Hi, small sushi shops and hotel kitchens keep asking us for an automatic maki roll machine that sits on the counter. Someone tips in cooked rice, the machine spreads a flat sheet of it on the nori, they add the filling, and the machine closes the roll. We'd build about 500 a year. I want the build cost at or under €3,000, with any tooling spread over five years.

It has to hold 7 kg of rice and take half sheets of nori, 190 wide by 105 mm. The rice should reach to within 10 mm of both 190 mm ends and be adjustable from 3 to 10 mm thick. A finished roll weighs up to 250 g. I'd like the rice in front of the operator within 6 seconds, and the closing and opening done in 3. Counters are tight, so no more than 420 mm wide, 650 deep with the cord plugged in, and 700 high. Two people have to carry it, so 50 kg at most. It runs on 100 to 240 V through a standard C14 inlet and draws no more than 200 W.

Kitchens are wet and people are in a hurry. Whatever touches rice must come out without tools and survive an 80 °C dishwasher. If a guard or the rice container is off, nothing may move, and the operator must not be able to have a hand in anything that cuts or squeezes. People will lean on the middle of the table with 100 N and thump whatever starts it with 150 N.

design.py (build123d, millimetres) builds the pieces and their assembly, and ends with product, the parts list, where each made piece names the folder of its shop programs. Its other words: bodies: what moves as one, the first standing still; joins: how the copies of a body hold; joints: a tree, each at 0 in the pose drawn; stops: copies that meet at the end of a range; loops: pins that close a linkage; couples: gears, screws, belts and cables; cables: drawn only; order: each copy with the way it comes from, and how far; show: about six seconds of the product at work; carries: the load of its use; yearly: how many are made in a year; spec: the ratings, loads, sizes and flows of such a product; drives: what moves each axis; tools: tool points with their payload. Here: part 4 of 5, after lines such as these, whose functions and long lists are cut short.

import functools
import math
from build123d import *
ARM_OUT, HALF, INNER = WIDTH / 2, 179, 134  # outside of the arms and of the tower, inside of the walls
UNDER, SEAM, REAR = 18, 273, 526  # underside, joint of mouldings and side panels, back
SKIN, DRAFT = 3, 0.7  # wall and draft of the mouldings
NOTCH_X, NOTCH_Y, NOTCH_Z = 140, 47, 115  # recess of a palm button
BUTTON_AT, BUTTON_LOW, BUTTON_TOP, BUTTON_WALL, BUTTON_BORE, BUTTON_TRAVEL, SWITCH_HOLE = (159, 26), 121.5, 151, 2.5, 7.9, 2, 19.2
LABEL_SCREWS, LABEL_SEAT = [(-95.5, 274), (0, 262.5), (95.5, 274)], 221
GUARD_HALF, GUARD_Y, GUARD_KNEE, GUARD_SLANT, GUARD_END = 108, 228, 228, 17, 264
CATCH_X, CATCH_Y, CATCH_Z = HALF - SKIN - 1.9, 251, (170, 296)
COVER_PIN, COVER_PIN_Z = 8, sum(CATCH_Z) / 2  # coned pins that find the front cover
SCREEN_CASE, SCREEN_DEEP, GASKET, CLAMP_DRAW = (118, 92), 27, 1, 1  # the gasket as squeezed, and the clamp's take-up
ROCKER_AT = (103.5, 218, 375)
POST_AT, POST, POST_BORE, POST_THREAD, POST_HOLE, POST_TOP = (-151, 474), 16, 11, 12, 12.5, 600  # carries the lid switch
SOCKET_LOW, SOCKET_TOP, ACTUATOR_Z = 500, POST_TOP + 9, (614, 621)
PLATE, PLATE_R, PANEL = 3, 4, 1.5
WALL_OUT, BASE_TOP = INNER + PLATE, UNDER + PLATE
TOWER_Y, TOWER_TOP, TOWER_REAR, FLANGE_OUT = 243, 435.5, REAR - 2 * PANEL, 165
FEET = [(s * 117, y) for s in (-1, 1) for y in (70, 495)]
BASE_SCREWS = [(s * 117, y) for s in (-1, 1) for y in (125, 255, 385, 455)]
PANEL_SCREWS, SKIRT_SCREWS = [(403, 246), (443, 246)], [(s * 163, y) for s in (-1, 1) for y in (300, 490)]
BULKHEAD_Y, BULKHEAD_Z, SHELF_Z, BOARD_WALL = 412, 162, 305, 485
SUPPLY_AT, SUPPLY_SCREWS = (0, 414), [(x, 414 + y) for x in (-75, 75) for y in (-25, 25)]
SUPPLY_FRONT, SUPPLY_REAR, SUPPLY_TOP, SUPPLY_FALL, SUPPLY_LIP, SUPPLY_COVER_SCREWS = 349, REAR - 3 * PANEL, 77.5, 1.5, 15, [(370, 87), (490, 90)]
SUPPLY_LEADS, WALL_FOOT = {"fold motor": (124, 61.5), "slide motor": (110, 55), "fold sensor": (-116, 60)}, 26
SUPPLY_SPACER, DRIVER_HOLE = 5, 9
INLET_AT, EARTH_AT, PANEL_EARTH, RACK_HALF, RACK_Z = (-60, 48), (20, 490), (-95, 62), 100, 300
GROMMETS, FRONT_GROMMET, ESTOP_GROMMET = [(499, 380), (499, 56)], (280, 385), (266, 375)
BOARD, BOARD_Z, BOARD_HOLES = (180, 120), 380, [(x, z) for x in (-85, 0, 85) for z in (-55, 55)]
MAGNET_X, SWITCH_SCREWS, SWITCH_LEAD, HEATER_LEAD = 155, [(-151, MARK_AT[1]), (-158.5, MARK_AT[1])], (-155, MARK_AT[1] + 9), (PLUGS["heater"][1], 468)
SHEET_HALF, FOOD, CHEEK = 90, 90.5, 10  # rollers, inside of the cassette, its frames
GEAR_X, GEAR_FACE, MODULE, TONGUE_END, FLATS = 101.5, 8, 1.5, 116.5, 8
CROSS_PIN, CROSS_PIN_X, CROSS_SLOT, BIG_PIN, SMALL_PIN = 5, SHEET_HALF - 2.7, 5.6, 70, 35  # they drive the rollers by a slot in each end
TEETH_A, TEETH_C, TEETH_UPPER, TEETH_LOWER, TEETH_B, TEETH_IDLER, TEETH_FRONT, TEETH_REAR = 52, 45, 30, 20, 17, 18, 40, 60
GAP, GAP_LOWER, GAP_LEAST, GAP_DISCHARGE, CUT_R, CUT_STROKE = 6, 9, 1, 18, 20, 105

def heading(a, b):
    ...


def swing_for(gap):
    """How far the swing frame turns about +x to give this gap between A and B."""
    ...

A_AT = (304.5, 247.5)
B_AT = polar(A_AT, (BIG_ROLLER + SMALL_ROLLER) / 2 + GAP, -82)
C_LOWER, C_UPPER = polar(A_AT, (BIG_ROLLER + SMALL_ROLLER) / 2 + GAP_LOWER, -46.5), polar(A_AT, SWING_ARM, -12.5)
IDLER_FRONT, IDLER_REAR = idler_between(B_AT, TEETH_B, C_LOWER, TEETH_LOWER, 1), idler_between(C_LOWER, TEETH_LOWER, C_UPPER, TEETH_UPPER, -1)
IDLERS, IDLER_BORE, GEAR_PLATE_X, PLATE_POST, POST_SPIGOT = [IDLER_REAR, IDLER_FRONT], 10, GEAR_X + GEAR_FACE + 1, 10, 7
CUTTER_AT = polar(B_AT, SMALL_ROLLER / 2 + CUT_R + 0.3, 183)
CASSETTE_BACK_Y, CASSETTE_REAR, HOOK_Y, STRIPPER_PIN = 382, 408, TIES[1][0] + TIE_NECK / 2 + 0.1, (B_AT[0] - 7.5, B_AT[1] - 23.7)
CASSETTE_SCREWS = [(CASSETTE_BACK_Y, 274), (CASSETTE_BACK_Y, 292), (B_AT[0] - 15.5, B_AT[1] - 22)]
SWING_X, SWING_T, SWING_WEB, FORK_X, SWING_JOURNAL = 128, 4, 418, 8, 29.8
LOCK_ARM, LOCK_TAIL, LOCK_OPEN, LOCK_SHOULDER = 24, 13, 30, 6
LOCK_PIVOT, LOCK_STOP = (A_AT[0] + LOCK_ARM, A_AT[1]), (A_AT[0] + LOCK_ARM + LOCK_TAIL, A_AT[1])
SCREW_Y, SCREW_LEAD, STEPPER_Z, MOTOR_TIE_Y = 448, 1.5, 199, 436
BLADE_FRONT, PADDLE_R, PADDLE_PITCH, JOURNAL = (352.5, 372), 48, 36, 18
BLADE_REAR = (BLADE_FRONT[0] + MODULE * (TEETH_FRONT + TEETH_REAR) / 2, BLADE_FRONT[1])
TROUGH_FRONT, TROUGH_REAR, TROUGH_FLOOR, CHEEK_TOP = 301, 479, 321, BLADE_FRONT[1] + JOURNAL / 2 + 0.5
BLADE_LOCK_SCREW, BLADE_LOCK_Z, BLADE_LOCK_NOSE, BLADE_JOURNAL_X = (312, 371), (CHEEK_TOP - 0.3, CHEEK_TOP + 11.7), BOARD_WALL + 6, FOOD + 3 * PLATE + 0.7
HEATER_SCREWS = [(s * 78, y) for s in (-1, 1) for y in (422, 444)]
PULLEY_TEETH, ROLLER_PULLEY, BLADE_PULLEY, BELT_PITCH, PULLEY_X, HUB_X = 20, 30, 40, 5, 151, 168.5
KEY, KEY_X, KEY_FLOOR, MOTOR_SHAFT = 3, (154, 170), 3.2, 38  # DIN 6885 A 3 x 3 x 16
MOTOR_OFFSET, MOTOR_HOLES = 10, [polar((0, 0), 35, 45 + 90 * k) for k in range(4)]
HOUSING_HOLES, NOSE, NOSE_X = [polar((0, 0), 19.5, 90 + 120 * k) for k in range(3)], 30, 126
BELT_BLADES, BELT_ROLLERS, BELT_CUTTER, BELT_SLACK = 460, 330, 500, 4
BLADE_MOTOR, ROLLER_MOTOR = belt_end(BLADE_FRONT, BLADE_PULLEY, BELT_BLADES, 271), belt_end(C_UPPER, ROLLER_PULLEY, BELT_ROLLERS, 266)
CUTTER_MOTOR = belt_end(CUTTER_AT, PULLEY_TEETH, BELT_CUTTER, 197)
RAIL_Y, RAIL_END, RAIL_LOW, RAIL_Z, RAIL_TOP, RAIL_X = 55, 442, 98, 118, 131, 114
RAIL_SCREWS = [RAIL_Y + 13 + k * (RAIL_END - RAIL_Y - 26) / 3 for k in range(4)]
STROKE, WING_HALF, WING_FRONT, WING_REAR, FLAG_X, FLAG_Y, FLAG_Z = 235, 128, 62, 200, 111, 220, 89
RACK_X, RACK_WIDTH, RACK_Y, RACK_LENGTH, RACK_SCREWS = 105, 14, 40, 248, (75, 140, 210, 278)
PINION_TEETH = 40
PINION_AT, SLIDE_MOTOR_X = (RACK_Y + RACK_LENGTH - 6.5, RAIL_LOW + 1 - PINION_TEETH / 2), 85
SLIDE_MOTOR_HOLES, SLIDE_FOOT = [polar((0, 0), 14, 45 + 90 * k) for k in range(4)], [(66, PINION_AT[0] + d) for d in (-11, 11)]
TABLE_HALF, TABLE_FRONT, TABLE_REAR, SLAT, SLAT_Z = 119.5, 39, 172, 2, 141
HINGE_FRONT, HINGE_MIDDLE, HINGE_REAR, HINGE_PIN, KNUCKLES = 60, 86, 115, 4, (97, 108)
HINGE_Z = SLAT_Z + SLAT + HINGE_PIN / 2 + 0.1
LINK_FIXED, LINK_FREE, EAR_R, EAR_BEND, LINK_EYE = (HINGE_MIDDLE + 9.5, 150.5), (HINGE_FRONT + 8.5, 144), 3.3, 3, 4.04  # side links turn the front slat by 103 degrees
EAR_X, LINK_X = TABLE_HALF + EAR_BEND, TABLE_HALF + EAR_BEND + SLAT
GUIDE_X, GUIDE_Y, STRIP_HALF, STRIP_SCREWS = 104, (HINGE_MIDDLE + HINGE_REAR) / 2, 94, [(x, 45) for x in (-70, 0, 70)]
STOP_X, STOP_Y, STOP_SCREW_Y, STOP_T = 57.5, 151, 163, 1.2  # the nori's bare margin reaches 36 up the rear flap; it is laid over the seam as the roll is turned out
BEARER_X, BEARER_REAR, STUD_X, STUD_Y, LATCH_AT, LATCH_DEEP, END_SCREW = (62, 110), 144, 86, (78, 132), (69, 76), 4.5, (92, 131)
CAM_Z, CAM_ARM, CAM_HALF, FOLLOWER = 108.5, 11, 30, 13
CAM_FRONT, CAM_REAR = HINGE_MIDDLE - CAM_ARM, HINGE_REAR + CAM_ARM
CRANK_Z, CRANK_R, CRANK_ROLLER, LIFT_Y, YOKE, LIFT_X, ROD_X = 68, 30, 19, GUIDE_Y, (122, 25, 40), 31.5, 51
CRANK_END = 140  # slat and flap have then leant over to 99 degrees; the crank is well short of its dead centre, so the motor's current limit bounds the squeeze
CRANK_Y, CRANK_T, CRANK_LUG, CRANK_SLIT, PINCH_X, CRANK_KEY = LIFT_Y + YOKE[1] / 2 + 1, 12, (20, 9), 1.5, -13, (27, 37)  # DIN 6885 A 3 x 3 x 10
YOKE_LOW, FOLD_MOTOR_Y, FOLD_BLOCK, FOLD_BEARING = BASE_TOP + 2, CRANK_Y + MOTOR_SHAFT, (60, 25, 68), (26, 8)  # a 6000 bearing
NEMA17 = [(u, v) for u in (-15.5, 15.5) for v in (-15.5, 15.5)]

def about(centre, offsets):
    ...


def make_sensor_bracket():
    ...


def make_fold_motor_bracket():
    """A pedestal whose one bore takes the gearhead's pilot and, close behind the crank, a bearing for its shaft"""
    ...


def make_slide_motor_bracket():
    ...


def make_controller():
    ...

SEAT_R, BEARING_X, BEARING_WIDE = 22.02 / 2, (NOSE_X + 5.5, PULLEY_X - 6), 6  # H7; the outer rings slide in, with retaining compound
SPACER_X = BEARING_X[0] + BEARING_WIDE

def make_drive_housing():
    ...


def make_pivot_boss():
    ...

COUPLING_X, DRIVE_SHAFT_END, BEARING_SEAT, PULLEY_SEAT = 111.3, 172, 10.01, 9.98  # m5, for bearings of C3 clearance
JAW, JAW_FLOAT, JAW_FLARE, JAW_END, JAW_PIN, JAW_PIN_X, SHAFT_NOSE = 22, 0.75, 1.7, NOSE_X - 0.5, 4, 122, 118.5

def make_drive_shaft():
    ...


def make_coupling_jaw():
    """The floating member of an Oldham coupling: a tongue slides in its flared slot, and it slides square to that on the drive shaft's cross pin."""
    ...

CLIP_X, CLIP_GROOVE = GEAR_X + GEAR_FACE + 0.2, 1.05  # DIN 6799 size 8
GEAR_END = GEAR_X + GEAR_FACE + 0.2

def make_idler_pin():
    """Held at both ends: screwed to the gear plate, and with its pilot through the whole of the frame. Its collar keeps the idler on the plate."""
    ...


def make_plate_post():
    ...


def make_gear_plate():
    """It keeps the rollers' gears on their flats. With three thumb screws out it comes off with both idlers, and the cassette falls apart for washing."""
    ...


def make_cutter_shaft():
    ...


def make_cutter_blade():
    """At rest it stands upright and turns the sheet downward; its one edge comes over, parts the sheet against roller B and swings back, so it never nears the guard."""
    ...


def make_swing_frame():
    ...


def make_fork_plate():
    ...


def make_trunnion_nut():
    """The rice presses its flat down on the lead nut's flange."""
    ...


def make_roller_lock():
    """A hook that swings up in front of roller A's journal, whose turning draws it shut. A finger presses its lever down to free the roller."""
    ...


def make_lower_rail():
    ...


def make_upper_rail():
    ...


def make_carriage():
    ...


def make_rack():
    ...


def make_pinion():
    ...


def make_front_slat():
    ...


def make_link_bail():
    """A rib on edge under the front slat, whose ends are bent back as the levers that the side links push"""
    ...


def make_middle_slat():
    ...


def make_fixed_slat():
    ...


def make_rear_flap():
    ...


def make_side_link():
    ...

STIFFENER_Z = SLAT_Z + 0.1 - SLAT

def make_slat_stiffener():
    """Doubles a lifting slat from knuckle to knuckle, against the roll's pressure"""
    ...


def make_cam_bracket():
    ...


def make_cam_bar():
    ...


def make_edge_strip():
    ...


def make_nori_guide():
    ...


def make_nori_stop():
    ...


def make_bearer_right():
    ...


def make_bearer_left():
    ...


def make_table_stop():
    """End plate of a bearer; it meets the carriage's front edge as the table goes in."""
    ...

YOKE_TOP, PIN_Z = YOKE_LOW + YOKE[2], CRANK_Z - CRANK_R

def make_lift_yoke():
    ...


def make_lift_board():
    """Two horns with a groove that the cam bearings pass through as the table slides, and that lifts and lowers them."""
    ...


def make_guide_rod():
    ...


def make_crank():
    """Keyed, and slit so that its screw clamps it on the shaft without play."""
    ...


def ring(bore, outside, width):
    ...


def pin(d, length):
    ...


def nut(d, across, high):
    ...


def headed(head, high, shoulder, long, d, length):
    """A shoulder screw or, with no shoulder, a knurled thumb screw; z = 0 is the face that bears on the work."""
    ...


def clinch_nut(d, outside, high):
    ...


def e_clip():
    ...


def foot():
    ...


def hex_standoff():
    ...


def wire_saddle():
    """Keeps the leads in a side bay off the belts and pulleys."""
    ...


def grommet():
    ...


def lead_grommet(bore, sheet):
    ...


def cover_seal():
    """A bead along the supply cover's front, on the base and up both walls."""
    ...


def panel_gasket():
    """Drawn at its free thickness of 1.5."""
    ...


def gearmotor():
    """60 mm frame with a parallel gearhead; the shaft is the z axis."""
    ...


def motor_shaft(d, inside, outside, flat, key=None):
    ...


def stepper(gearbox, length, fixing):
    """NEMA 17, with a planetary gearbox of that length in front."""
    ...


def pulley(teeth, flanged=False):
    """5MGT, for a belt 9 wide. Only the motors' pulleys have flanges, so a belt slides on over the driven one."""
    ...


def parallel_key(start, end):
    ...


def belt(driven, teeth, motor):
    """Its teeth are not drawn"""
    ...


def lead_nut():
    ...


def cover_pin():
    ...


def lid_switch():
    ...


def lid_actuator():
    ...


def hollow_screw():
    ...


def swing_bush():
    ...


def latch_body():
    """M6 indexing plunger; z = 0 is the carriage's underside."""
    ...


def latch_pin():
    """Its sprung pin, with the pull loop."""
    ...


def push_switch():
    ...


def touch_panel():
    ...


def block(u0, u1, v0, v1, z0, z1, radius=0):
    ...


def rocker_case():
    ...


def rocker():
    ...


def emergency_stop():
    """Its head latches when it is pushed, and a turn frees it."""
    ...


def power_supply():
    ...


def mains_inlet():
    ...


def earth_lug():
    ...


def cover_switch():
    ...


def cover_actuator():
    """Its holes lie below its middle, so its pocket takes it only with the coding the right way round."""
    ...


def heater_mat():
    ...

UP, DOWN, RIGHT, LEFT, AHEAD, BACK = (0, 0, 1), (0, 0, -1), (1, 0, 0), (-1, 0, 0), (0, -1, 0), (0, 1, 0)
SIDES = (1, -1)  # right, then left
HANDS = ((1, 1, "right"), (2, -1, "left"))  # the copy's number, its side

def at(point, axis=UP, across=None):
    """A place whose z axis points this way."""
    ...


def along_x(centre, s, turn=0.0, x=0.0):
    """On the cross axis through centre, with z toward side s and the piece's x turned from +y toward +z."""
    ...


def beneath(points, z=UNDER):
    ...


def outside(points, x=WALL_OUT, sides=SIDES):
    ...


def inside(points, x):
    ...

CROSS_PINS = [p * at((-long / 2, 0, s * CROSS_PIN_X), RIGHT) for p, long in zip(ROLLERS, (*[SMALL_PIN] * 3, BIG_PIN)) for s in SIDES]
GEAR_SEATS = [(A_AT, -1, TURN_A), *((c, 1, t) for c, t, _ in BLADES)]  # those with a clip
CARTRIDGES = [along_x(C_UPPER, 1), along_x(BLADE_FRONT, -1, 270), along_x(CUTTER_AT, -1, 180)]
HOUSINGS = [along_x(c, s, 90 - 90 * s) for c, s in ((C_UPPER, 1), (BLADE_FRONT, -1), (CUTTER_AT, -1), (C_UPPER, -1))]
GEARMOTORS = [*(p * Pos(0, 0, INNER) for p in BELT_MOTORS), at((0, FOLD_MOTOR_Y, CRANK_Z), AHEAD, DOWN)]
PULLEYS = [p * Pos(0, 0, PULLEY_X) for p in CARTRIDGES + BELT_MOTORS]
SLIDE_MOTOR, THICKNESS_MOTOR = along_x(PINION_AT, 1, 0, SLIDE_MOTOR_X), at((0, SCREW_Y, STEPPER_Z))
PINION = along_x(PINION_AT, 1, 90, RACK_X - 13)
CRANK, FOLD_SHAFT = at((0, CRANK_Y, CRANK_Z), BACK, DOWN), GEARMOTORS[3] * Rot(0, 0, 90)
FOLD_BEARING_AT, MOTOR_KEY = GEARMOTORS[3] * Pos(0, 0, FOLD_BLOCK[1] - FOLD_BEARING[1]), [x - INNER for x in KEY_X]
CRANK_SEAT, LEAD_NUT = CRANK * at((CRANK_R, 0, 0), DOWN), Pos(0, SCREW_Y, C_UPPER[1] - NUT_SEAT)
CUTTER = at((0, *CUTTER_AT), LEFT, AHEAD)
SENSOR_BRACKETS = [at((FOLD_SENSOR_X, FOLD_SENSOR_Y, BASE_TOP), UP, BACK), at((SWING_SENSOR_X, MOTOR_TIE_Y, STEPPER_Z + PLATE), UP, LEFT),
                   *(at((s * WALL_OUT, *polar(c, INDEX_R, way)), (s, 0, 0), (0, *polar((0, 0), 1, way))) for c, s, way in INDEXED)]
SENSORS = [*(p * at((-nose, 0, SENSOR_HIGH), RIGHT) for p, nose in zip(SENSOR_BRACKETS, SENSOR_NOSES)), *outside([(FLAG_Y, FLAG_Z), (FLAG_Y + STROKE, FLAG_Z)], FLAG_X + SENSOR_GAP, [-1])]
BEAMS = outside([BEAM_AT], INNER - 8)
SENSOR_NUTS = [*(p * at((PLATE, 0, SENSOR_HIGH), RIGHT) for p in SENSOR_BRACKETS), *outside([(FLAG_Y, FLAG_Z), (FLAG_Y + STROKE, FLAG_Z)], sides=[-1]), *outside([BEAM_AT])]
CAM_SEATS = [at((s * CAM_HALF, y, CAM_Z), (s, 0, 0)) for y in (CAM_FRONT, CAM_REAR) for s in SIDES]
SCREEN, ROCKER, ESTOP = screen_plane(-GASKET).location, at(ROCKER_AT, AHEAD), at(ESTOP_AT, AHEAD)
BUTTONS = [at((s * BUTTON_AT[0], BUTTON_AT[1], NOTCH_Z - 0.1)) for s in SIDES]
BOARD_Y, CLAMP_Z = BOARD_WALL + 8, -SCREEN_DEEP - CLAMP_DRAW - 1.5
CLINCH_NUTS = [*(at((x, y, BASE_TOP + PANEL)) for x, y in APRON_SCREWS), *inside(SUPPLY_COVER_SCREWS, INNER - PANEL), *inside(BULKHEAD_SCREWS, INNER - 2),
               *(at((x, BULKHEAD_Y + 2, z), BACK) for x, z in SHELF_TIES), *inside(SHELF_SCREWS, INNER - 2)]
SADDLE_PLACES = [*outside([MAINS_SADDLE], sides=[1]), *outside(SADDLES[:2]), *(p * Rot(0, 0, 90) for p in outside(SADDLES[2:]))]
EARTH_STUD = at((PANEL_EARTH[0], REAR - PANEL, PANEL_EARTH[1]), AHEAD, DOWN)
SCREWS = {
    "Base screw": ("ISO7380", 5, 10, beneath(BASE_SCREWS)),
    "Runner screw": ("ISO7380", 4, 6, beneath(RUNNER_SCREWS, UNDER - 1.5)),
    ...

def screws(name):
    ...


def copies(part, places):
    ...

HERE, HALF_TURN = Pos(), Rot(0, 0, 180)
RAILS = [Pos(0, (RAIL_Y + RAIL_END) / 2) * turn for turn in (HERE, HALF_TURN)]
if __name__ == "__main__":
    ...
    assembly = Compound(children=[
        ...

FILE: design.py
        *copies(make_idler_pin(), outside(IDLERS, 0, [1])),  # Idler pin
        HERE * make_gear_plate(),  # Gear plate-1
        *copies(make_plate_post(), outside(CASSETTE_SCREWS, 0, [1])),  # Plate post
        CUTTER * make_cutter_shaft(),  # Cutter shaft-1
        CUTTER * make_cutter_blade(),  # Cutter blade-1
        HERE * make_swing_frame(),  # Swing frame-1
        *copies(make_fork_plate(), [Pos(x, 0, C_UPPER[1]) for x in (FORK_X, -FORK_X - SWING_T)]),  # Fork plate
        along_x((SCREW_Y, C_UPPER[1]), 1, 90) * make_trunnion_nut(),  # Trunnion nut-1
        *copies(make_roller_lock(), [Pos(SWING_X - PLATE, 0), Pos(-SWING_X, 0)]),  # Roller lock
        *copies(make_drive_housing(), HOUSINGS[:3]),  # Drive housing
        HOUSINGS[3] * make_pivot_boss(),  # Pivot boss-1
        *copies(make_drive_shaft(), CARTRIDGES),  # Drive shaft
        *copies(make_coupling_jaw(), CARTRIDGES),  # Coupling jaw

        *copies(make_sensor_bracket(), SENSOR_BRACKETS),  # Sensor bracket
        *copies(make_lower_rail(), RAILS),  # Lower rail
        *copies(make_upper_rail(), RAILS),  # Upper rail
        HERE * make_carriage(),  # Carriage-1
        HERE * make_rack(),  # Rack-1
        PINION * make_pinion(),  # Pinion-1
        at((SLIDE_MOTOR_X + PLATE, PINION_AT[0], BASE_TOP), UP, LEFT) * make_slide_motor_bracket(),  # Slide motor bracket-1
        HERE * make_bearer_right(),  # Bearer right-1
        HERE * make_bearer_left(),  # Bearer left-1
        *copies(make_table_stop(), [Pos(END_SCREW[0], WING_FRONT, END_SCREW[1]), Pos(-END_SCREW[0], WING_FRONT - SLAT, END_SCREW[1]) * HALF_TURN]),  # Table stop
        HERE * make_front_slat(),  # Front slat-1
        HERE * make_link_bail(),  # Link bail-1
        HERE * make_middle_slat(),  # Middle slat-1
        HERE * make_fixed_slat(),  # Fixed slat-1
        HERE * make_rear_flap(),  # Rear flap-1
        *copies(make_side_link(), [along_x(LINK_FIXED, s, heading(LINK_FIXED, LINK_FREE), LINK_X + 0.15) for s in SIDES]),  # Side link
        *copies(make_slat_stiffener(), [Pos(0, y, STIFFENER_Z) for y in (CAM_FRONT, CAM_REAR)]),  # Slat stiffener
        *copies(make_cam_bracket(), [Pos(0, y, STIFFENER_Z) for y in (CAM_FRONT, CAM_REAR)]),  # Cam bracket
        *copies(make_cam_bar(), [along_x((y, CAM_Z), 1) for y in (CAM_FRONT, CAM_REAR)]),  # Cam bar
        HERE * make_edge_strip(),  # Edge strip-1
        *copies(make_nori_guide(), [Pos(s * GUIDE_X, GUIDE_Y, SLAT_Z + SLAT) for s in SIDES]),  # Nori guide
        Pos(0, 0, SLAT_Z + SLAT + 0.1) * make_nori_stop(),  # Nori stop-1
        Pos(0, LIFT_Y) * make_lift_yoke(),  # Lift yoke-1
        *copies(make_lift_board(), [Pos(0, LIFT_Y) * turn for turn in (HERE, HALF_TURN)]),  # Lift board
        *copies(make_guide_rod(), [Pos(s * ROD_X, LIFT_Y, BASE_TOP) for s in SIDES]),  # Guide rod
        CRANK * make_crank(),  # Crank-1
        HERE * make_fold_motor_bracket(),  # Fold motor bracket-1
        at((0, BOARD_Y, BOARD_Z), BACK, LEFT) * make_controller(),  # Controller-1
        GEARMOTORS[0] * gearmotor(),  # Roller motor-1
        GEARMOTORS[1] * gearmotor(),  # Blade motor-1
        GEARMOTORS[2] * gearmotor(),  # Cutter motor-1
        GEARMOTORS[3] * gearmotor(),  # Fold motor-1
        GEARMOTORS[0] * motor_shaft(10, 30, MOTOR_SHAFT, 20, MOTOR_KEY),  # Roller motor shaft-1
        GEARMOTORS[1] * motor_shaft(10, 30, MOTOR_SHAFT, 20, MOTOR_KEY),  # Blade motor shaft-1
        GEARMOTORS[2] * motor_shaft(10, 30, MOTOR_SHAFT, 20, MOTOR_KEY),  # Cutter motor shaft-1
        FOLD_SHAFT * motor_shaft(PULLEY_SEAT, 30, MOTOR_SHAFT, 0, CRANK_KEY),  # Fold motor shaft-1
        FOLD_SHAFT * parallel_key(*CRANK_KEY),  # Crank key-1
        FOLD_BEARING_AT * ring(15.7, *FOLD_BEARING),  # Fold bearing outer ring-1
        FOLD_BEARING_AT * ring(10, 15.1, FOLD_BEARING[1]),  # Fold bearing inner ring-1
        SLIDE_MOTOR * stepper(30, 40, SLIDE_MOTOR_HOLES),  # Slide motor-1
        SLIDE_MOTOR * motor_shaft(8, 25, 24, 19),  # Slide motor shaft-1
        THICKNESS_MOTOR * stepper(0, 34, NEMA17),  # Thickness motor-1
        THICKNESS_MOTOR * motor_shaft(8, 25, 48, 0),  # Thickness screw-1
        LEAD_NUT * lead_nut(),  # Lead nut-1
        PULLEYS[0] * pulley(ROLLER_PULLEY),  # Roller pulley-1
        PULLEYS[1] * pulley(BLADE_PULLEY),  # Blade pulley-1
        PULLEYS[2] * pulley(PULLEY_TEETH),  # Cutter pulley-1
        *copies(pulley(PULLEY_TEETH, True), PULLEYS[3:]),  # Pulley
        *copies(parallel_key(*(x - PULLEY_X for x in KEY_X)), PULLEYS),  # Pulley key
        Pos(PULLEY_X + 7, 0) * belt(C_UPPER, ROLLER_PULLEY, ROLLER_MOTOR),  # Roller belt-1
        Pos(-PULLEY_X - 7, 0) * belt(BLADE_FRONT, BLADE_PULLEY, BLADE_MOTOR),  # Blade belt-1
        Pos(-PULLEY_X - 7, 0) * belt(CUTTER_AT, PULLEY_TEETH, CUTTER_MOTOR),  # Cutter belt-1
        *copies(ring(14.4, 22, BEARING_WIDE), [p * Pos(0, 0, z) for p in CARTRIDGES for z in BEARING_X]),  # Bearing outer ring
        *copies(ring(10, 13.8, BEARING_WIDE), [p * Pos(0, 0, z) for p in CARTRIDGES for z in BEARING_X]),  # Bearing inner ring
        *copies(ring(10.1, 13, BEARING_X[1] - SPACER_X), [p * Pos(0, 0, SPACER_X) for p in CARTRIDGES]),  # Bearing spacer
        *copies(pin(JAW_PIN, 20), [p * at((0, -10, JAW_PIN_X), BACK) for p in CARTRIDGES]),  # Jaw pin
        *copies(ring(12, 22.2, 4.5), [p * Pos(0, 0, NOSE_X + 0.5) for p in CARTRIDGES]),  # Lip seal
        *copies(swing_bush(), outside([C_UPPER], SWING_X + SWING_T)),  # Swing bush
        *copies(ring(4, FOLLOWER, 5), [p * Pos(0, 0, 0.8) for p in CAM_SEATS]),  # Cam bearing
        *copies(ring(4.1, 6.8, 0.8), CAM_SEATS),  # Cam shim
        CRANK_SEAT * Pos(0, 0, 1) * ring(8, CRANK_ROLLER, 6),  # Crank bearing-1
        CRANK_SEAT * ring(8.1, 11, 1),  # Crank shim-1
        CRANK_SEAT * headed(11, 3, 8, 7, 6, 10),  # Crank pin-1
        *copies(e_clip(), [along_x(*seat, CLIP_X) for seat in GEAR_SEATS]),  # Gear clip
        *copies(pin(CROSS_PIN, SMALL_PIN), CROSS_PINS[:6]),  # Roller pin
        *copies(pin(CROSS_PIN, BIG_PIN), CROSS_PINS[6:]),  # Roller A pin
        *copies(headed(12, 6, 0, 0, 4, 20), outside(CASSETTE_SCREWS, FOOD + CHEEK, [-1])),  # Cassette thumb screw
        *copies(headed(12, 6, 0, 0, 4, 35), outside(CASSETTE_SCREWS, GEAR_PLATE_X + PLATE, [1])),  # Plate thumb screw
        along_x(C_UPPER, -1, 0, GEAR_END) * headed(16, 6, 0, 0, 4, 10),  # Gear thumb screw-1
        *copies(pin(3, 16), outside([STRIPPER_PIN], FOOD - 8)),  # Stripper pin
        *copies(headed(12, 3, LOCK_SHOULDER, PLATE + 0.6, 5, SWING_T), inside([LOCK_PIVOT], SWING_X)),  # Lock pivot screw
        *copies(ring(6.4, 12, 0.5), inside([LOCK_PIVOT], SWING_X - PLATE)),  # Lock washer
        *copies(pin(4, 8), inside([LOCK_STOP], SWING_X + SWING_T)),  # Lock stop pin
        *copies(pin(5, 15), outside([(y, z - 20) for y, z in (BLADE_FRONT, BLADE_REAR)], FOOD + PLATE, [-1])),  # Baulk pin
        *copies(headed(12, 6, 0, 0, 4, 2 * PLATE), outside([BLADE_LOCK_SCREW], FOOD + 2 * PLATE)),  # Blade lock screw
        *copies(headed(11, 6, 0, 0, 3, 4), [at((s * STOP_X, STOP_SCREW_Y, SLAT_Z + SLAT + 0.1 + STOP_T)) for s in SIDES]),  # Stop thumb screw
        *copies(headed(6, 2, 4, SLAT + 0.3, 3, 4), outside([LINK_FIXED, LINK_FREE], LINK_X)),  # Link pin
        *copies(nut(3, 5.5, 1.5), outside([LINK_FIXED], EAR_X - 1.5)),  # Link nut
        *copies(headed(10, 3, 5, PLATE + 0.3, 4, 8), beneath([(s * STUD_X, y) for s in SIDES for y in STUD_Y], RAIL_Z + PLATE)),  # Table stud
        *copies(pin(HINGE_PIN, 22), outside([(y, HINGE_Z) for y in (HINGE_FRONT, HINGE_MIDDLE, HINGE_REAR)], TABLE_HALF - 22)),  # Hinge pin
        Pos(*LATCH_AT, RAIL_Z) * latch_body(),  # Table latch-1
        Pos(*LATCH_AT, RAIL_Z) * latch_pin(),  # Latch pin-1
        *copies(pin(8, 40), SENSORS),  # Proximity sensor
        BEAMS[0] * pin(8, 34),  # Rice receiver-1
        BEAMS[1] * pin(8, 34),  # Rice emitter-1
        *copies(nut(8, 13, 4), SENSOR_NUTS),  # Sensor nut
        HERE * cover_switch(),  # Cover switch-1
        HERE * cover_actuator(),  # Cover actuator-1
        *copies(pin(10, 3), [at((s * MAGNET_X, TOWER_Y, z), BACK) for s in SIDES for z in CATCH_Z]),  # Cover magnet
        *copies(cover_pin(), [at((s * MAGNET_X, TOWER_Y, COVER_PIN_Z), AHEAD) for s in SIDES]),  # Cover pin
        Pos(*POST_AT, POST_TOP) * lid_switch(),  # Lid switch-1
        Pos(*POST_AT, ACTUATOR_Z[0]) * lid_actuator(),  # Lid actuator-1
        at((*POST_AT, TOWER_TOP - PLATE), DOWN) * hollow_screw(),  # Post screw-1
        *copies(push_switch(), BUTTONS),  # Push switch
        *copies(pin(8, 29.6), [p * Pos(0, 0, -5) for p in BUTTONS]),  # Switch plunger
        *copies(nut(19, 22, 3), [p * at((0, 0, -3.3), DOWN) for p in BUTTONS]),  # Switch nut
        SCREEN * touch_panel(),  # Touch panel-1
        SCREEN * block(-47.5, 47.5, -26.5, 27, 3.5, 4.6),  # Touch glass-1
        SCREEN * panel_gasket(),  # Panel gasket-1
        ROCKER * rocker_case(),  # Mains switch-1
        ROCKER * rocker(),  # Mains rocker-1
        ESTOP * emergency_stop(),  # Emergency stop-1
        ESTOP * at((0, 0, -SKIN), DOWN) * nut(16, 20, 3),  # Emergency stop nut-1
        Pos(*SUPPLY_AT, BASE_TOP + SUPPLY_SPACER) * power_supply(),  # Power supply-1
        *copies(ring(4.3, 10, SUPPLY_SPACER), [Pos(x, y, BASE_TOP) for x, y in SUPPLY_SCREWS]),  # Supply spacer
        at((INLET_AT[0], REAR - PANEL, INLET_AT[1]), BACK, LEFT) * mains_inlet(),  # Mains inlet-1
        Pos(*EARTH_AT, BASE_TOP) * Rot(0, 0, 180) * earth_lug(),  # Earth lug-1
        EARTH_STUD * earth_lug(),  # Earth lug-2
        Pos(0, 0, TROUGH_FLOOR - 4) * heater_mat(),  # Heater mat-1
        *copies(ring(3.2, 8, TROUGH_FLOOR - 4 - SHELF_Z), [Pos(x, y, SHELF_Z) for x, y in HEATER_SCREWS]),  # Heater spacer
        *copies(grommet(), [along_x(c, s, 90, INNER) for c, s in [*((c, s) for s in SIDES for c in GROMMETS), (FRONT_GROMMET, 1), (ESTOP_GROMMET, -1)]]),  # Grommet
        Pos(*HEATER_LEAD, SHELF_Z - 2) * lead_grommet(5.5, 2),  # Lead grommet-1
        *copies(lead_grommet(4.6, PANEL), [at((x, SUPPLY_FRONT + PANEL, z), AHEAD) for x, z in SUPPLY_LEADS.values()]),  # Cover grommet
        HERE * cover_seal(),  # Cover seal-1
        Pos(0, SUPPLY_REAR, SUPPLY_TOP + 7) * block(4 - INNER, INNER - 4, 0, 2 * PANEL + 0.3, 0, 10),  # Cover strip-1
        Pos(*EARTH_AT, BASE_TOP + 0.8) * ring(4.3, 8, 0.5),  # Earth washer-1
        EARTH_STUD * Pos(0, 0, 0.8) * ring(4.3, 8, 0.5),  # Earth washer-2
        EARTH_STUD * Pos(0, 0, 1.3) * nut(4, 7, 3.2),  # Earth nut-1
        *copies(ring(3, 4.2, 8), [at((x, BOARD_WALL, BOARD_Z + z), BACK) for x, z in BOARD_HOLES]),  # Board standoff
        *copies(hex_standoff(), outside(PANEL_SCREWS, WALL_OUT + 0.5)),  # Panel standoff
        *copies(ring(4.3, 8, 0.5), outside(PANEL_SCREWS)),  # Standoff washer
        *copies(clinch_nut(4, 7.9, 2), CLINCH_NUTS),  # Clinch nut
        *copies(clinch_nut(3, 6.3, 1.5), beneath(HEATER_SCREWS, SHELF_Z - 2) + inside([(CATCH_Y, z) for z in CATCH_Z], CATCH_X) + [at((x, GUARD_Y + PANEL, z), BACK) for x, z in LABEL_SCREWS]),  # Small clinch nut
        *copies(clinch_nut(5, 8.7, 2), [Pos(x, y, BASE_TOP + PLATE) for x, y in BASE_SCREWS]),  # Base nut
        *copies(wire_saddle(), SADDLE_PLACES),  # Wire saddle
        *copies(nut(4, 7, 3.2), [at((s * RACK_HALF, y, RACK_Z), way) for y, way in ((REAR, BACK), (REAR - PANEL, AHEAD)) for s in SIDES]),  # Rack nut
        *copies(clinch_nut(5, 8.7, 2), outside([(y, (RAIL_LOW + RAIL_Z) / 2) for y in RAIL_SCREWS])),  # Rail nut
        *copies(foot(), [Pos(x, y) for x, y in FEET]),  # Foot
        *copies(nut(8, 13, 6.8), [Pos(x, y, BASE_TOP + PLATE) for x, y in FEET]),  # Foot nut
        *screws("Base screw"),  # Base screw
        *screws("Runner screw"),  # Runner screw
        *screws("Apron screw"),  # Apron screw
        *screws("Rod screw"),  # Rod screw
        *screws("Floor screw"),  # Floor screw
        *screws("Supply screw"),  # Supply screw
        *screws("Bracket screw"),  # Bracket screw
        *screws("Earth screw"),  # Earth screw
        *screws("Earth stud"),  # Earth stud
        *screws("Motor screw"),  # Motor screw
        *screws("Slide motor screw"),  # Slide motor screw
        *screws("Stepper screw"),  # Stepper screw
        *screws("Lower rail screw"),  # Lower rail screw
        *screws("Upper rail screw"),  # Upper rail screw
        *screws("Bulkhead screw"),  # Bulkhead screw
        *screws("Shelf screw"),  # Shelf screw
        *screws("Motor tie screw"),  # Motor tie screw
        *screws("Supply cover screw"),  # Supply cover screw
        *screws("Tie screw"),  # Tie screw
        *screws("Housing screw"),  # Housing screw
        *screws("Pulley screw"),  # Pulley screw
        *screws("Index screw"),  # Index screw
        *screws("Cutter flag screw"),  # Cutter flag screw
        *screws("Pinion screw"),  # Pinion screw
        *screws("Crank screw"),  # Crank screw
        *screws("Cam screw"),  # Cam screw
        *screws("Lift board screw"),  # Lift board screw
        *screws("Lead nut screw"),  # Lead nut screw
        *screws("Actuator screw"),  # Actuator screw
        *screws("Yoke flag screw"),  # Yoke flag screw
        *screws("Rack screw"),  # Rack screw
        *screws("Guide screw"),  # Guide screw
        *screws("Strip screw"),  # Strip screw
        *screws("End screw"),  # End screw
        *screws("Blade screw"),  # Blade screw
        *screws("Heater screw"),  # Heater screw
        *screws("Board screw"),  # Board screw
        *screws("Switch screw"),  # Switch screw
        *screws("One-way screw"),  # One-way screw
        *screws("Clamp screw"),  # Clamp screw
        *screws("Arm screw"),  # Arm screw
        *screws("Fascia screw"),  # Fascia screw
        *screws("Deck screw"),  # Deck screw
        *screws("Label screw"),  # Label screw
        *screws("Catch screw"),  # Catch screw
        *screws("Panel screw"),  # Panel screw
        *screws("Skirt screw"),  # Skirt screw
        *screws("Rear screw"),  # Rear screw
        *screws("Inlet screw"),  # Inlet screw
        *screws("Pedestal screw"),  # Pedestal screw
        *screws("Fold motor screw"),  # Fold motor screw
        *screws("Idler screw"),  # Idler screw
        *screws("Keeper screw"),  # Keeper screw
    ])


# ================================================================ product
def named(piece, *numbers):
    return [f"{piece}-{n}" for n in numbers]


def first(piece, count):
    return named(piece, *range(1, count + 1))


def one(*pieces):
    return [f"{piece}-1" for piece in pieces]


def made(material, finish, *pieces):
    return {piece: {"folder": piece.lower().replace(" ", "_"), "material": material, "finish": finish} for piece in pieces}


def thread(male, d, pitch, a, b):
    return {"male": male, "d": d, "pitch": pitch, "from": list(a), "to": list(b)}


def bought(name, finish, grams, *threads, material=None):
    return {"bought": name, "finish": finish, "grams": grams, **({"threads": list(threads)} if threads else {}), **({"material": material} if material else {})}


def standard(name):
    """In A2 stainless."""
    return {"bought": name, "finish": BRIGHT}


def clinched(name):
    """Hardened for stainless sheet of up to 90 HRB (types SP and SO4), into which A2 would not clinch."""
    return {**standard(name), "material": "stainless steel A286, age-hardened" if name.startswith("CLINCH") else "stainless steel 420, hardened"}


def gearmotor_pieces(piece, rating):
    name = f"brushless DC motor 24 V {rating} gearhead, 60 mm frame, IP65, built-in speed control"
    fixing = [thread(False, 4, 0.7, (u, v, 0), (u, v, -12)) for u, v in about((MOTOR_OFFSET, 0), MOTOR_HOLES)]
    return {piece: bought(name, "dark grey paint", 1150, *fixing), f"{piece} shaft": bought(name, "steel", 45)}


STEEL, BRIGHT, ACETAL, WHITE, BLACK, NON_STICK = "stainless steel 304", "stainless steel", "acetal (POM)", "#f4f3ef plastic", "#15171d paint", "#77757a paint"
SLIDE_STEPPER, THICKNESS_STEPPER = "NEMA 17 stepper 1.5 A with 5:1 planetary gearbox, IP65", "NEMA 17 stepper 1.3 A with Tr8x1.5 lead screw"
PUSH_SWITCH, ROCKER_SWITCH = "19 mm momentary push switch IP65 24 V with return spring and knurled 8 mm stem", "two-pole rocker switch 250 V 10 A with potted leads"
TOUCH_PANEL, PLUNGER = "4.3 inch touch panel 24 V 4 W, IP65, RS-485", "stainless spring indexing plunger M6, pin 4, stroke 5, with pull loop"
PIECES = {
    **made(STEEL, BRIGHT, "Base", "Wall right", "Wall left", "Bulkhead", "Shelf", "Motor tie", "Supply cover", "Tray runner", "Lid rack", "Screen clamp", "Switch post", "Swing frame", "Fork plate", "Roller lock", "Blade lock",
           "Sensor bracket", "Carriage", "Slide motor bracket", "Table stop", "Nori stop", "Blade shaft", "Paddle", "Cutter shaft", "Crank", "Gear plate", "Lid keeper"),
    **made(STEEL, BLACK, "Side panel right", "Side panel left", "Rear panel", "Apron", "Crumb tray"),
    **made(STEEL, NON_STICK, "Front slat", "Middle slat", "Fixed slat", "Rear flap", "Side link", "Hopper cheek", "Hopper trough", "Hopper front", "Cutter guard"),
    **made(STEEL, "#2a292b paint", "Cam bracket"),
    **made("stainless steel 303", BRIGHT, "Tie rod", "Drive roller shaft", "Roller shaft", "Roller A shaft", "Drive shaft", "Pinion", "Cam bar", "Guide rod", "Idler pin", "Plate post",
           "Roller gear", "Lower roller gear", "Gear B", "Gear A", "Rear blade gear"),
    **made("stainless steel 420", BRIGHT, "Gear C", "Front blade gear"),  # each mesh pairs soft stainless with hardened steel or bronze, so that it does not gall
    **made("stainless steel 430", BRIGHT, "Cover catch"),
    **made("aluminium 6061-T6", "dark grey anodised aluminium", "Drive housing", "Pivot boss", "Fold motor bracket"),
    **made("aluminium 5052-H32", "aluminium", "Heater plate"),
    **made("phosphor bronze", "bronze", "Trunnion nut", "Idler gear", "Coupling jaw"),
    **made("ABS", WHITE, "Arm right", "Arm left", "Button right", "Deck"),
    **made("PP", WHITE, "Front cover"),  # it goes in the dishwasher with the cutter guard
    **made("ABS V0", WHITE, "Fascia"),
    **made("ABS", "#f2ab0c plastic", "Button left"),
    **made("PP", "#efede6 plastic", "Hopper", "Lid", "Hopper liner"),
    **made("HDPE", WHITE, "Roller A", "Roller B", "Roller C"),
    **made(ACETAL, WHITE, "Cassette right", "Cassette left", "Cassette back", "Cassette bottom", "Blade journal", "Roller journal", "Lower rail", "Upper rail", "Rack", "Bearer right", "Bearer left", "Edge strip", "Nori guide"),
    **made(ACETAL, "black plastic", "Lift yoke", "Lift board"),
    **made(ACETAL, "#7d8088 plastic", "Cutter blade"),
    **made("copolyester", "clear", "Beam window"),
    **made("FR4", "green", "Controller"),
    **made(STEEL, NON_STICK, "Link bail", "Slat stiffener"),
    **gearmotor_pieces("Roller motor", "30 W, current-limited, with 50:1"),
    **gearmotor_pieces("Blade motor", "30 W, current-limited, with 50:1"),
    **gearmotor_pieces("Cutter motor", "25 W with 20:1"),
    **gearmotor_pieces("Fold motor", "30 W, current-limited, with 100:1"),
    "Slide motor": bought(SLIDE_STEPPER, "black paint", 480, *(thread(False, 3, 0.5, (u, v, 0), (u, v, -6)) for u, v in SLIDE_MOTOR_HOLES)),
    "Slide motor shaft": bought(SLIDE_STEPPER, "steel", 20),
    "Thickness motor": bought(THICKNESS_STEPPER, "black paint", 230, *(thread(False, 3, 0.5, (u, v, 0), (u, v, -6)) for u, v in NEMA17)),
    "Thickness screw": bought(THICKNESS_STEPPER, "steel", 28, thread(True, 8, SCREW_LEAD, (0, 0, 4), (0, 0, 48))),
    "Lead nut": bought("flanged bronze lead nut Tr8x1.5", "bronze", 8, thread(False, 8, SCREW_LEAD, (0, 0, -3.5), (0, 0, 10)), material="phosphor bronze"),
    **{name: bought(f"timing pulley 5MGT, {teeth} teeth, {flanges}, bore 10 with keyway", "aluminium", grams, thread(False, 5, 0.8, (0, 5, HUB_X - PULLEY_X), (0, 11, HUB_X - PULLEY_X))) for name, teeth, flanges, grams in (
        ("Pulley", PULLEY_TEETH, "two flanges", 32), ("Cutter pulley", PULLEY_TEETH, "no flanges", 27), ("Roller pulley", ROLLER_PULLEY, "no flanges", 56), ("Blade pulley", BLADE_PULLEY, "no flanges", 98))},
    "Pulley key": bought("parallel key DIN 6885 A 3 x 3 x 16", "steel", 1.1),
    "Crank key": bought("parallel key DIN 6885 A 3 x 3 x 10", "steel", 0.7),
    **{f"{use} belt": bought(f"timing belt GT3 {length}-5MGT-9", "black rubber", round(length * 0.035), material="rubber") for use, length in (("Roller", BELT_ROLLERS), ("Blade", BELT_BLADES), ("Cutter", BELT_CUTTER))},
    "Bearing outer ring": {"bought": "BEARING 6900"},  # all ball bearings are stainless and sealed
    "Bearing inner ring": {"bought": "BEARING 6900"},
    "Fold bearing outer ring": {"bought": "BEARING 6000"},
    "Fold bearing inner ring": {"bought": "BEARING 6000"},
    "Cam bearing": {"bought": "BEARING 624"},
    "Crank bearing": {"bought": "BEARING 698"},
    "Crank shim": bought("stainless shim ring 8 x 11 x 1", BRIGHT, 0.3),
    "Crank pin": bought("hardened low-head shoulder screw 8 x 7, M6", BRIGHT, 7, thread(True, 6, 1, (0, 0, 0), (0, 0, -10)), material="stainless steel 440C"),
    "Bearing spacer": bought("stainless spacer sleeve 10.1 x 13 x 7.5", BRIGHT, 3),
    "Jaw pin": standard(f"ISO2338 {JAW_PIN}x20"),
    "Lip seal": bought("rotary lip seal 12 x 22 x 4.5 FKM", "black rubber", 3, material="rubber FKM"),
    "Swing bush": bought("flanged plastic plain bearing 30 x 32 x 5", "beige plastic", 1, material="PA6"),
    "Cam shim": bought("stainless shim ring 4 x 6.8 x 0.8", BRIGHT, 0.2),
    "Gear clip": standard("DIN6799 8"),
    "Roller pin": standard(f"ISO2338 {CROSS_PIN}x{SMALL_PIN}"),
    "Roller A pin": standard(f"ISO2338 {CROSS_PIN}x{BIG_PIN}"),
    "Cassette thumb screw": bought("stainless knurled thumb screw M4x20", BRIGHT, 7, thread(True, 4, 0.7, (0, 0, 0), (0, 0, -20))),
    "Plate thumb screw": bought("stainless knurled thumb screw M4x35", BRIGHT, 8.5, thread(True, 4, 0.7, (0, 0, 0), (0, 0, -35))),

    "Gear thumb screw": bought("stainless knurled thumb screw M4x10 with locking patch", BRIGHT, 10, thread(True, 4, 0.7, (0, 0, 0), (0, 0, -10))),
    "Stripper pin": bought("stainless grooved pin ISO 8740 3 x 16", BRIGHT, 0.9),
    "Blade lock screw": bought("stainless knurled thumb screw M4x6", BRIGHT, 6, thread(True, 4, 0.7, (0, 0, 0), (0, 0, -2 * PLATE))),
    "Lock pivot screw": bought("hardened low-head shoulder screw 6 x 3.6, M5", BRIGHT, 4, thread(True, 5, 0.8, (0, 0, 0), (0, 0, -SWING_T)), material="stainless steel 440C"),
    "Lock washer": standard("DIN137 M6"),
    "Lock stop pin": standard("ISO2338 4x8"),
    "Baulk pin": bought("stainless weld pin 5 x 15", BRIGHT, 2.3, material=STEEL),  # the gear of a blade shaft put in end for end lands on it, and the locks will not go on
    "Stop thumb screw": bought("stainless knurled thumb screw M3x4", BRIGHT, 4, thread(True, 3, 0.5, (0, 0, 0), (0, 0, -4))),
    "Link pin": bought("hardened shoulder screw 4 x 2.3, M3, with locking patch", BRIGHT, 0.9, thread(True, 3, 0.5, (0, 0, 0), (0, 0, -4)), material="stainless steel 440C"),
    "Link nut": standard("ISO4035 M3"),
    "Table stud": bought("stainless shoulder screw 5 x 3.3, M4", BRIGHT, 3, thread(True, 4, 0.7, (0, 0, 0), (0, 0, -8))),
    "Hinge pin": standard("ISO2338 4x22"),
    "Table latch": bought(PLUNGER, BRIGHT, 2.7, thread(True, 6, 1, (0, 0, 0), (0, 0, PLATE))),
    "Latch pin": bought(PLUNGER, BRIGHT, 3.5),
    "Proximity sensor": bought("inductive proximity sensor M8x1, range 3, 24 V NPN, IP67", "nickel", 12, thread(True, 8, 1, (0, 0, 0), (0, 0, 40))),
    "Rice receiver": bought("through-beam receiver M8x1, 24 V NPN, IP67", "nickel", 10, thread(True, 8, 1, (0, 0, 0), (0, 0, 34))),
    "Rice emitter": bought("through-beam emitter M8x1, 24 V, IP67", "nickel", 10, thread(True, 8, 1, (0, 0, 0), (0, 0, 34))),
    "Sensor nut": standard("ISO4035 M8x1"),
    "Cover switch": bought("coded magnetic safety switch, ISO 14119 type 4, two channels, 24 V 0.5 A, assured on at 5 mm and off at 15 mm, flat case, IP67", "black plastic", 6),
    "Cover actuator": bought("coded actuator 32 x 20 x 5, matched to the flat-case safety switch and certified with it, sealed, IP67, rated for 80 C, food grade", "black plastic", 7),
    "Lid switch": bought("magnetic safety switch M12x1, two channels, 24 V 0.5 A, range 10, IP67", "black plastic", 9, thread(True, POST_THREAD, 1, (0, 0, 0), (0, 0, -22))),
    "Lid actuator": bought("sealed magnet actuator 16 x 7 for a safety switch, food grade", "white plastic", 5),
    "Post screw": bought("stainless hollow screw M12x1 x 20, bore 6", BRIGHT, 21, thread(True, POST_THREAD, 1, (0, 0, 0), (0, 0, -20))),
    "Cover pin": bought("stainless coned locating pin 8 x 12, M5", BRIGHT, 4, thread(True, 5, 0.8, (0, 0, 0), (0, 0, -5))),
    "Supply spacer": bought("stainless spacer 4.3 x 10 x 5", BRIGHT, 2.5),
    "Cover magnet": {"bought": "MAGNET 10x3"},
    "Push switch": bought(PUSH_SWITCH, BRIGHT, 22, thread(True, 19, 1, (0, 0, 0), (0, 0, -14))),
    "Switch plunger": bought(PUSH_SWITCH, BRIGHT, 5),
    "Switch nut": bought("panel nut M19x1", "nickel", 3, thread(False, 19, 1, (0, 0, 0), (0, 0, 3))),
    "Touch panel": bought(TOUCH_PANEL, "#5b5b68 plastic", 220, *(thread(False, 4, 0.7, (x, 0, -SCREEN_DEEP), (x, 0, 8 - SCREEN_DEEP)) for x in (-40, 40))),
    "Touch glass": bought(TOUCH_PANEL, "#fbfcff plastic", 14),
    "Panel gasket": bought("closed-cell EPDM foam gasket 131 x 101 x 1.5", "black rubber", 1, material="foam"),
    "Mains switch": bought(ROCKER_SWITCH, "black plastic", 8),
    "Mains rocker": bought(ROCKER_SWITCH, "#a50f17 plastic", 2),
    "Emergency stop": bought("16 mm latching emergency stop button, red 29 mm head, two direct-opening break contacts, 24 V, IP65", "#a50f17 plastic", 15, thread(True, 16, 1, (0, 0, 0), (0, 0, -14))),
    "Emergency stop nut": bought("panel nut M16x1", "nickel", 3, thread(False, 16, 1, (0, 0, 0), (0, 0, 3))),
    "Power supply": bought("enclosed power supply 100-240 V to 24 V 200 W", "aluminium", 620, *(thread(False, 4, 0.7, (x - SUPPLY_AT[0], y - SUPPLY_AT[1], 0), (x - SUPPLY_AT[0], y - SUPPLY_AT[1], 5)) for x, y in SUPPLY_SCREWS)),
    "Mains inlet": bought("IEC C14 inlet 250 V with line filter and T4A fuse", "black plastic", 55, *(thread(False, 3, 0.5, (x, 0, 0), (x, 0, -3)) for x in (-19, 19))),
    "Earth lug": bought("ring terminal M4 for the earth wire", "tin", 1),
    "Heater mat": bought("silicone heater mat 24 V 30 W with 60 C thermostat and thermal fuse", "#c8502a rubber", 25),
    "Heater spacer": bought("ceramic spacer 3.2 x 8 x 12", "white plastic", 1.5, material="ceramic"),
    "Grommet": bought("oval grommet 15 x 43", "black rubber", 3, material="rubber"),
    "Lead grommet": bought("round grommet 9, bore 5.5", "black rubber", 0.4, material="rubber"),
    "Cover grommet": bought("membrane grommet 9, for leads of 3 to 4.5", "black rubber", 0.4, material="rubber"),
    "Cover seal": bought("neutral-cure silicone sealant, food grade", "white rubber", 4, material="silicone"),
    "Cover strip": bought("self-adhesive closed-cell EPDM foam strip 10 x 4", "black rubber", 2, material="foam"),  # the rear panel squeezes it to 3
    "Earth washer": bought("stainless toothed lock washer DIN 6798 A4.3", BRIGHT, 0.2),
    "Board standoff": clinched("STANDOFF M3x8"),
    "Panel standoff": bought("stainless hexagon standoff M4 x 40, male and female", BRIGHT, 12, thread(True, 4, 0.7, (0, 0, 0), (0, 0, -4)), thread(False, 4, 0.7, (0, 0, 40), (0, 0, 30))),
    "Standoff washer": standard("ISO7092 M4"),
    "Clinch nut": clinched("CLINCH M4"),
    "Small clinch nut": clinched("CLINCH M3"),
    "Rack nut": standard("ISO4032 M4"),
    "Earth nut": standard("ISO4032 M4"),
    "Base nut": clinched("CLINCH M5"),
    "Wire saddle": bought("nylon wire saddle 26 x 6.5 with M4 stud", "white plastic", 1.5, thread(True, 4, 0.7, (0, 0, 0), (0, 0, -PLATE)), material="PA6"),
    "Foot": bought("rubber foot 24 x 18 with M8 stud", "black rubber", 18, thread(True, 8, 1.25, (0, 0, UNDER), (0, 0, UNDER + 15))),
    "Rail nut": clinched("CLINCH M5"),
    "Foot nut": standard("ISO4032 M8"),
    **{name: standard(f"{kind} {'' if kind == 'TAPPING' else 'M'}{d}x{length}") for name, (kind, d, length, _) in SCREWS.items() if kind not in ("ISO7050", "ONE-WAY")},
    "One-way screw": bought("stainless one-way pan head tapping screw ST2.9 x 9.5", BRIGHT, 0.6, thread(True, 2.9, -1.1, (0, 0, 0), (0, 0, -9.5))),
    "Arm screw": bought("stainless countersunk tapping screw ISO 7050 ST4.2 x 38", BRIGHT, 3, thread(True, 4.2, -1.4, (0, 0, -3), (0, 0, -38))),
}


def cartridge(n):
    return [*(f"{piece}-{n}" for piece in ("Drive shaft", "Coupling jaw", "Jaw pin", "Bearing spacer", "Pulley key")), *named("Bearing inner ring", 2 * n - 1, 2 * n)]


def cam(*numbers):
    return [f"{piece}-{n}" for n in numbers for piece in ("Cam bearing", "Cam shim", "Cam screw")]


BODIES = {
    "frame": [],
    "front blade": ["Blade shaft-1", *first("Paddle", 5), *named("Blade journal", 1, 2), "Front blade gear-1", "Gear clip-2", *cartridge(2), "Blade pulley-1", "Index screw-2"],
    "rear blade": ["Blade shaft-2", *named("Paddle", 6, 7, 8, 9), *named("Blade journal", 3, 4), "Rear blade gear-1", "Gear clip-3"],
    "blade motor": ["Blade motor shaft-1", "Pulley-2", "Pulley key-5", "Pulley screw-2"],
    "upper roller C": [*one("Roller C", "Drive roller shaft", "Roller gear", "Gear thumb screw"), *named("Roller pin", 1, 2), *cartridge(1), "Roller pulley-1", "Index screw-1"],
    "sun gear": ["Gear C-1"],  # it is keyed to the upper roller C by its flats; a hinge on the swing and a loop say so, for gear A to roll round it
    "lower roller C": ["Roller C-2", "Roller shaft-1", *named("Roller pin", 3, 4), "Lower roller gear-1"],
    "roller B": ["Roller B-1", "Roller shaft-2", *named("Roller pin", 5, 6), "Gear B-1"],
    "rear idler": ["Idler gear-1"],
    "front idler": ["Idler gear-2"],
    "roller motor": ["Roller motor shaft-1", "Pulley-1", "Pulley key-4", "Pulley screw-1"],
    "swing": ["Swing frame-1", *(c for piece in ("Fork plate", "Swing bush", "Lock pivot screw", "Lock washer", "Lock stop pin") for c in first(piece, 2))],
    "right lock": ["Roller lock-1"],
    "left lock": ["Roller lock-2"],
    "roller A": [*one("Roller A", "Roller A shaft", "Gear A", "Gear clip"), *first("Roller A pin", 2), *first("Roller journal", 2)],
    "thickness nut": [*one("Trunnion nut", "Lead nut"), *first("Lead nut screw", 2)],
    "thickness screw": ["Thickness screw-1"],
    "cutter": ["Cutter shaft-1", "Cutter blade-1", *first("Blade screw", 4), *cartridge(3), "Cutter pulley-1", "Cutter flag screw-1"],
    "cutter motor": ["Cutter motor shaft-1", "Pulley-3", "Pulley key-6", "Pulley screw-3"],
    "table": [*one("Carriage", "Rack", "Bearer right", "Bearer left", "Fixed slat", "Table latch"), *first("Rack screw", 4), *first("Table stud", 4), *first("Guide screw", 4), *named("Link pin", 1, 3), *first("Link nut", 2),
              *(c for piece in ("Table stop", "End screw", "Nori guide") for c in first(piece, 2))],
    "latch": ["Latch pin-1"],
    "pinion": one("Pinion", "Pinion screw", "Slide motor shaft"),
    "middle slat": [*one("Middle slat", "Slat stiffener", "Cam bracket", "Cam bar"), *cam(1, 2), *named("Hinge pin", 1, 2, 4, 5)],
    "front slat": [*one("Front slat", "Link bail", "Edge strip"), *first("Strip screw", 3), *named("Link pin", 2, 4)],
    "rear flap": [*one("Rear flap", "Nori stop"), "Slat stiffener-2", "Cam bracket-2", "Cam bar-2", *cam(3, 4), *named("Hinge pin", 3, 6), *first("Stop thumb screw", 2)],
    "right link": ["Side link-1"],
    "left link": ["Side link-2"],
    "crank": one("Crank", "Crank screw", "Crank key", "Fold motor shaft", "Fold bearing inner ring", "Crank bearing", "Crank shim", "Crank pin"),
    "lifter": [*one("Lift yoke", "Yoke flag screw"), *first("Lift board", 2), *first("Lift board screw", 2)],
    "roll button": ["Button right-1", "Switch plunger-1"],
    "start button": ["Button left-1", "Switch plunger-2"],
    "rocker": ["Mains rocker-1"],
}


def joined(piece, others, how):
    return [[other, piece, how] for other in others]


JOINS = [
    # TIG welds, ground smooth in the food zone
    *joined("Hopper trough-1", first("Hopper cheek", 2), "weld"), *joined("Hopper front-1", first("Hopper cheek", 2), "weld"),
    *joined("Blade shaft-1", first("Paddle", 5), "weld"), *joined("Blade shaft-2", named("Paddle", 6, 7, 8, 9), "weld"), *joined("Swing frame-1", first("Fork plate", 2), "weld"),
    # laser seams all round, which leave no crevice under the coat
    ["Link bail-1", "Front slat-1", "weld"], ["Slat stiffener-1", "Middle slat-1", "weld"], ["Slat stiffener-2", "Rear flap-1", "weld"],
    # spot welds
    ["Cam bracket-1", "Slat stiffener-1", "weld"], ["Cam bracket-2", "Slat stiffener-2", "weld"], *joined("Hopper cheek-2", first("Baulk pin", 2), "weld"),
    *joined("Middle slat-1", named("Hinge pin", 1, 2, 4, 5), "crimp"), *joined("Rear flap-1", named("Hinge pin", 3, 6), "crimp"),
    *joined("Blade shaft-1", named("Blade journal", 1, 2), "press"), *joined("Blade shaft-2", named("Blade journal", 3, 4), "press"),
    *joined("Roller A shaft-1", ["Roller A-1", *first("Roller A pin", 2), *first("Roller journal", 2)], "press"), *joined("Roller shaft-2", ["Roller B-1", *named("Roller pin", 5, 6)], "press"),
    *joined("Drive roller shaft-1", ["Roller C-1", *named("Roller pin", 1, 2)], "press"), *joined("Roller shaft-1", ["Roller C-2", *named("Roller pin", 3, 4)], "press"),
    *joined("Gear plate-1", first("Plate post", 3), "press"), *([f"Beam window-{n}", f"Cassette {hand}-1", "press"] for n, _, hand in HANDS),
    ["Crank-1", "Fold motor shaft-1", "clamp"], ["Fold bearing inner ring-1", "Fold motor shaft-1", "glue"], ["Fold bearing outer ring-1", "Fold motor bracket-1", "glue"],
    *joined("Supply cover-1", one("Cover seal", "Cover strip"), "glue"),
    *joined("Swing frame-1", first("Swing bush", 2) + first("Lock stop pin", 2), "press"), *joined("Cassette bottom-1", first("Stripper pin", 2), "press"),
    *(j for n in (1, 2, 3) for j in joined(f"Drive housing-{n}", named("Bearing outer ring", 2 * n - 1, 2 * n), "glue")), *([f"Lip seal-{n}", f"Drive housing-{n}", "press"] for n in (1, 2, 3)),
    *(j for n in (1, 2, 3) for j in joined(f"Drive shaft-{n}", [*named("Bearing inner ring", 2 * n - 1, 2 * n), f"Jaw pin-{n}"], "press")),
    *joined("Apron-1", first("Clinch nut", 3), "press"), *joined("Supply cover-1", named("Clinch nut", 4, 5, 6, 7), "press"), *joined("Bulkhead-1", named("Clinch nut", *range(8, 14)), "press"),
    *joined("Shelf-1", [*first("Board standoff", 6), *named("Clinch nut", *range(14, 22)), *first("Small clinch nut", 4)], "press"),
    *joined("Cover catch-1", named("Small clinch nut", 5, 6), "press"), *joined("Cover catch-2", named("Small clinch nut", 7, 8), "press"), *joined("Cutter guard-1", named("Small clinch nut", 9, 10, 11), "press"),
    *joined("Wall right-1", first("Base nut", 8)[4:] + first("Rail nut", 4), "press"), *joined("Wall left-1", first("Base nut", 4) + first("Rail nut", 8)[4:], "press"),
    ["Button right-1", "Switch plunger-1", "press"], ["Button left-1", "Switch plunger-2", "press"], ["Mains switch-1", "Fascia-1", "snap"],
    *joined("Wall right-1", named("Cover magnet", 1, 2), "glue"), *joined("Wall left-1", named("Cover magnet", 3, 4), "glue"), ["Heater mat-1", "Heater plate-1", "glue"], ["Touch glass-1", "Touch panel-1", "glue"],
    *joined("Cover catch-1", named("Cover magnet", 1, 2), "magnet"), *joined("Cover catch-2", named("Cover magnet", 3, 4), "magnet"),
    # what is lifted or drawn out for washing
    ["Crumb tray-1", "Tray runner-1", "rests"], ["Crumb tray-1", "Tray runner-2", "rests"], ["Lid-1", "Hopper-1", "rests"], ["Hopper-1", "Hopper liner-1", "rests"],
    *(["Hopper liner-1", cheek, "rests"] for cheek in first("Hopper cheek", 2)),
]


def hinge(name, moves, centre, on="frame", x=0, **more):
    return {"name": name, "type": "hinge", "on": on, "moves": moves, "at": [x, *centre], "axis": [1, 0, 0], **more}


def slide(name, moves, point, axis, span, **more):
    return {"name": name, "type": "slide", "on": "frame", "moves": moves, "at": list(point), "axis": list(axis), "range": span, **more}


NUT_TRAVEL = [round((SCREW_Y - C_UPPER[0]) * math.tan(math.radians(swing_for(gap))), 2) for gap in (GAP_DISCHARGE, GAP_LEAST)]
JOINTS = [
    hinge("blades", "front blade", BLADE_FRONT), hinge("rear blade", "rear blade", BLADE_REAR), hinge("blade motor", "blade motor", BLADE_MOTOR, x=-INNER),
    hinge("rollers", "upper roller C", C_UPPER, after={"thickness": 0}), hinge("lower roller C", "lower roller C", C_LOWER), hinge("roller B", "roller B", B_AT),
    hinge("rear idler", "rear idler", IDLER_REAR, x=GEAR_X), hinge("front idler", "front idler", IDLER_FRONT, x=GEAR_X), hinge("roller motor", "roller motor", ROLLER_MOTOR, x=INNER),
    slide("thickness", "thickness nut", (0, SCREW_Y, C_UPPER[1]), UP, NUT_TRAVEL),
    {"name": "thickness screw", "type": "hinge", "on": "frame", "moves": "thickness screw", "at": [0, SCREW_Y, STEPPER_Z], "axis": UP},
    hinge("swing", "swing", C_UPPER), hinge("sun gear", "sun gear", C_UPPER, "swing", -GEAR_X), hinge("roller A", "roller A", A_AT, "swing"),
    *(hinge(f"{hand} lock", f"{hand} lock", LOCK_PIVOT, "swing", s * (SWING_X - PLATE / 2), range=[0, LOCK_OPEN], holds_by=[f"Lock washer-{n}", f"Roller lock-{n}"]) for n, s, hand in HANDS),
    hinge("cutter", "cutter", CUTTER_AT, range=[-CUT_STROKE - 10, 5]), hinge("cutter motor", "cutter motor", CUTTER_MOTOR, x=-INNER),
    slide("slide", "table", (0, WING_FRONT, RAIL_Z), BACK, [0, STROKE]), hinge("pinion", "pinion", PINION_AT, x=RACK_X),
    {"name": "fold", "type": "hinge", "on": "frame", "moves": "crank", "at": [0, FOLD_MOTOR_Y, CRANK_Z], "axis": BACK, "range": [0, CRANK_END]},
    slide("lifter", "lifter", (0, LIFT_Y, YOKE_TOP), UP, [0, round(CRANK_R * (1 - math.cos(math.radians(CRANK_END))), 1)]),
    hinge("middle slat", "middle slat", (HINGE_MIDDLE, HINGE_Z), "table"), hinge("front slat", "front slat", (HINGE_FRONT, HINGE_Z), "middle slat"), hinge("rear flap", "rear flap", (HINGE_REAR, HINGE_Z), "table"),
    hinge("right link", "right link", LINK_FIXED, "table", LINK_X), hinge("left link", "left link", LINK_FIXED, "table", -LINK_X),
    slide("table latch", "latch", (*LATCH_AT, RAIL_Z), DOWN, [0, LATCH_DEEP + 0.5], on="table", holds_by=one("Table latch", "Latch pin")),
    slide("roll button", "roll button", (*BUTTON_AT, NOTCH_Z), DOWN, [0, BUTTON_TRAVEL], holds_by=["Push switch-1", "Switch plunger-1"]),
    slide("start button", "start button", (-BUTTON_AT[0], BUTTON_AT[1], NOTCH_Z), DOWN, [0, BUTTON_TRAVEL], holds_by=["Push switch-2", "Switch plunger-2"]),
    hinge("mains rocker", "rocker", ROCKER_AT[1:], x=ROCKER_AT[0], range=[0, 18], holds_by=["Mains switch-1", "Mains rocker-1"]),
]


def geared(follows, drive, teeth, by, between):
    return {"follows": follows, "drive": drive, "ratio": -by / teeth, "between": between}


COUPLES = [
    {"follows": "blade motor", "drive": "blades", "between": ["Pulley-2", "Blade pulley-1"], "belt": "Blade belt-1"},
    {"follows": "roller motor", "drive": "rollers", "between": ["Pulley-1", "Roller pulley-1"], "belt": "Roller belt-1"},
    {"follows": "cutter motor", "drive": "cutter", "between": ["Pulley-3", "Cutter pulley-1"], "belt": "Cutter belt-1"},
    geared("rear blade", "blades", TEETH_REAR, TEETH_FRONT, one("Rear blade gear", "Front blade gear")),
    geared("rear idler", "rollers", TEETH_IDLER, TEETH_UPPER, one("Idler gear", "Roller gear")),
    geared("lower roller C", "rear idler", TEETH_LOWER, TEETH_IDLER, one("Lower roller gear", "Idler gear")),
    geared("front idler", "lower roller C", TEETH_IDLER, TEETH_LOWER, ["Idler gear-2", "Lower roller gear-1"]),
    geared("roller B", "front idler", TEETH_B, TEETH_IDLER, ["Gear B-1", "Idler gear-2"]),
    geared("roller A", "sun gear", TEETH_A, TEETH_C, one("Gear A", "Gear C")),
    {"follows": "thickness screw", "drive": "thickness", "ratio": -360 / SCREW_LEAD, "between": one("Thickness screw", "Lead nut")},
    {"follows": "pinion", "drive": "slide", "ratio": -360 / (math.pi * PINION_TEETH), "between": one("Pinion", "Rack")},
]
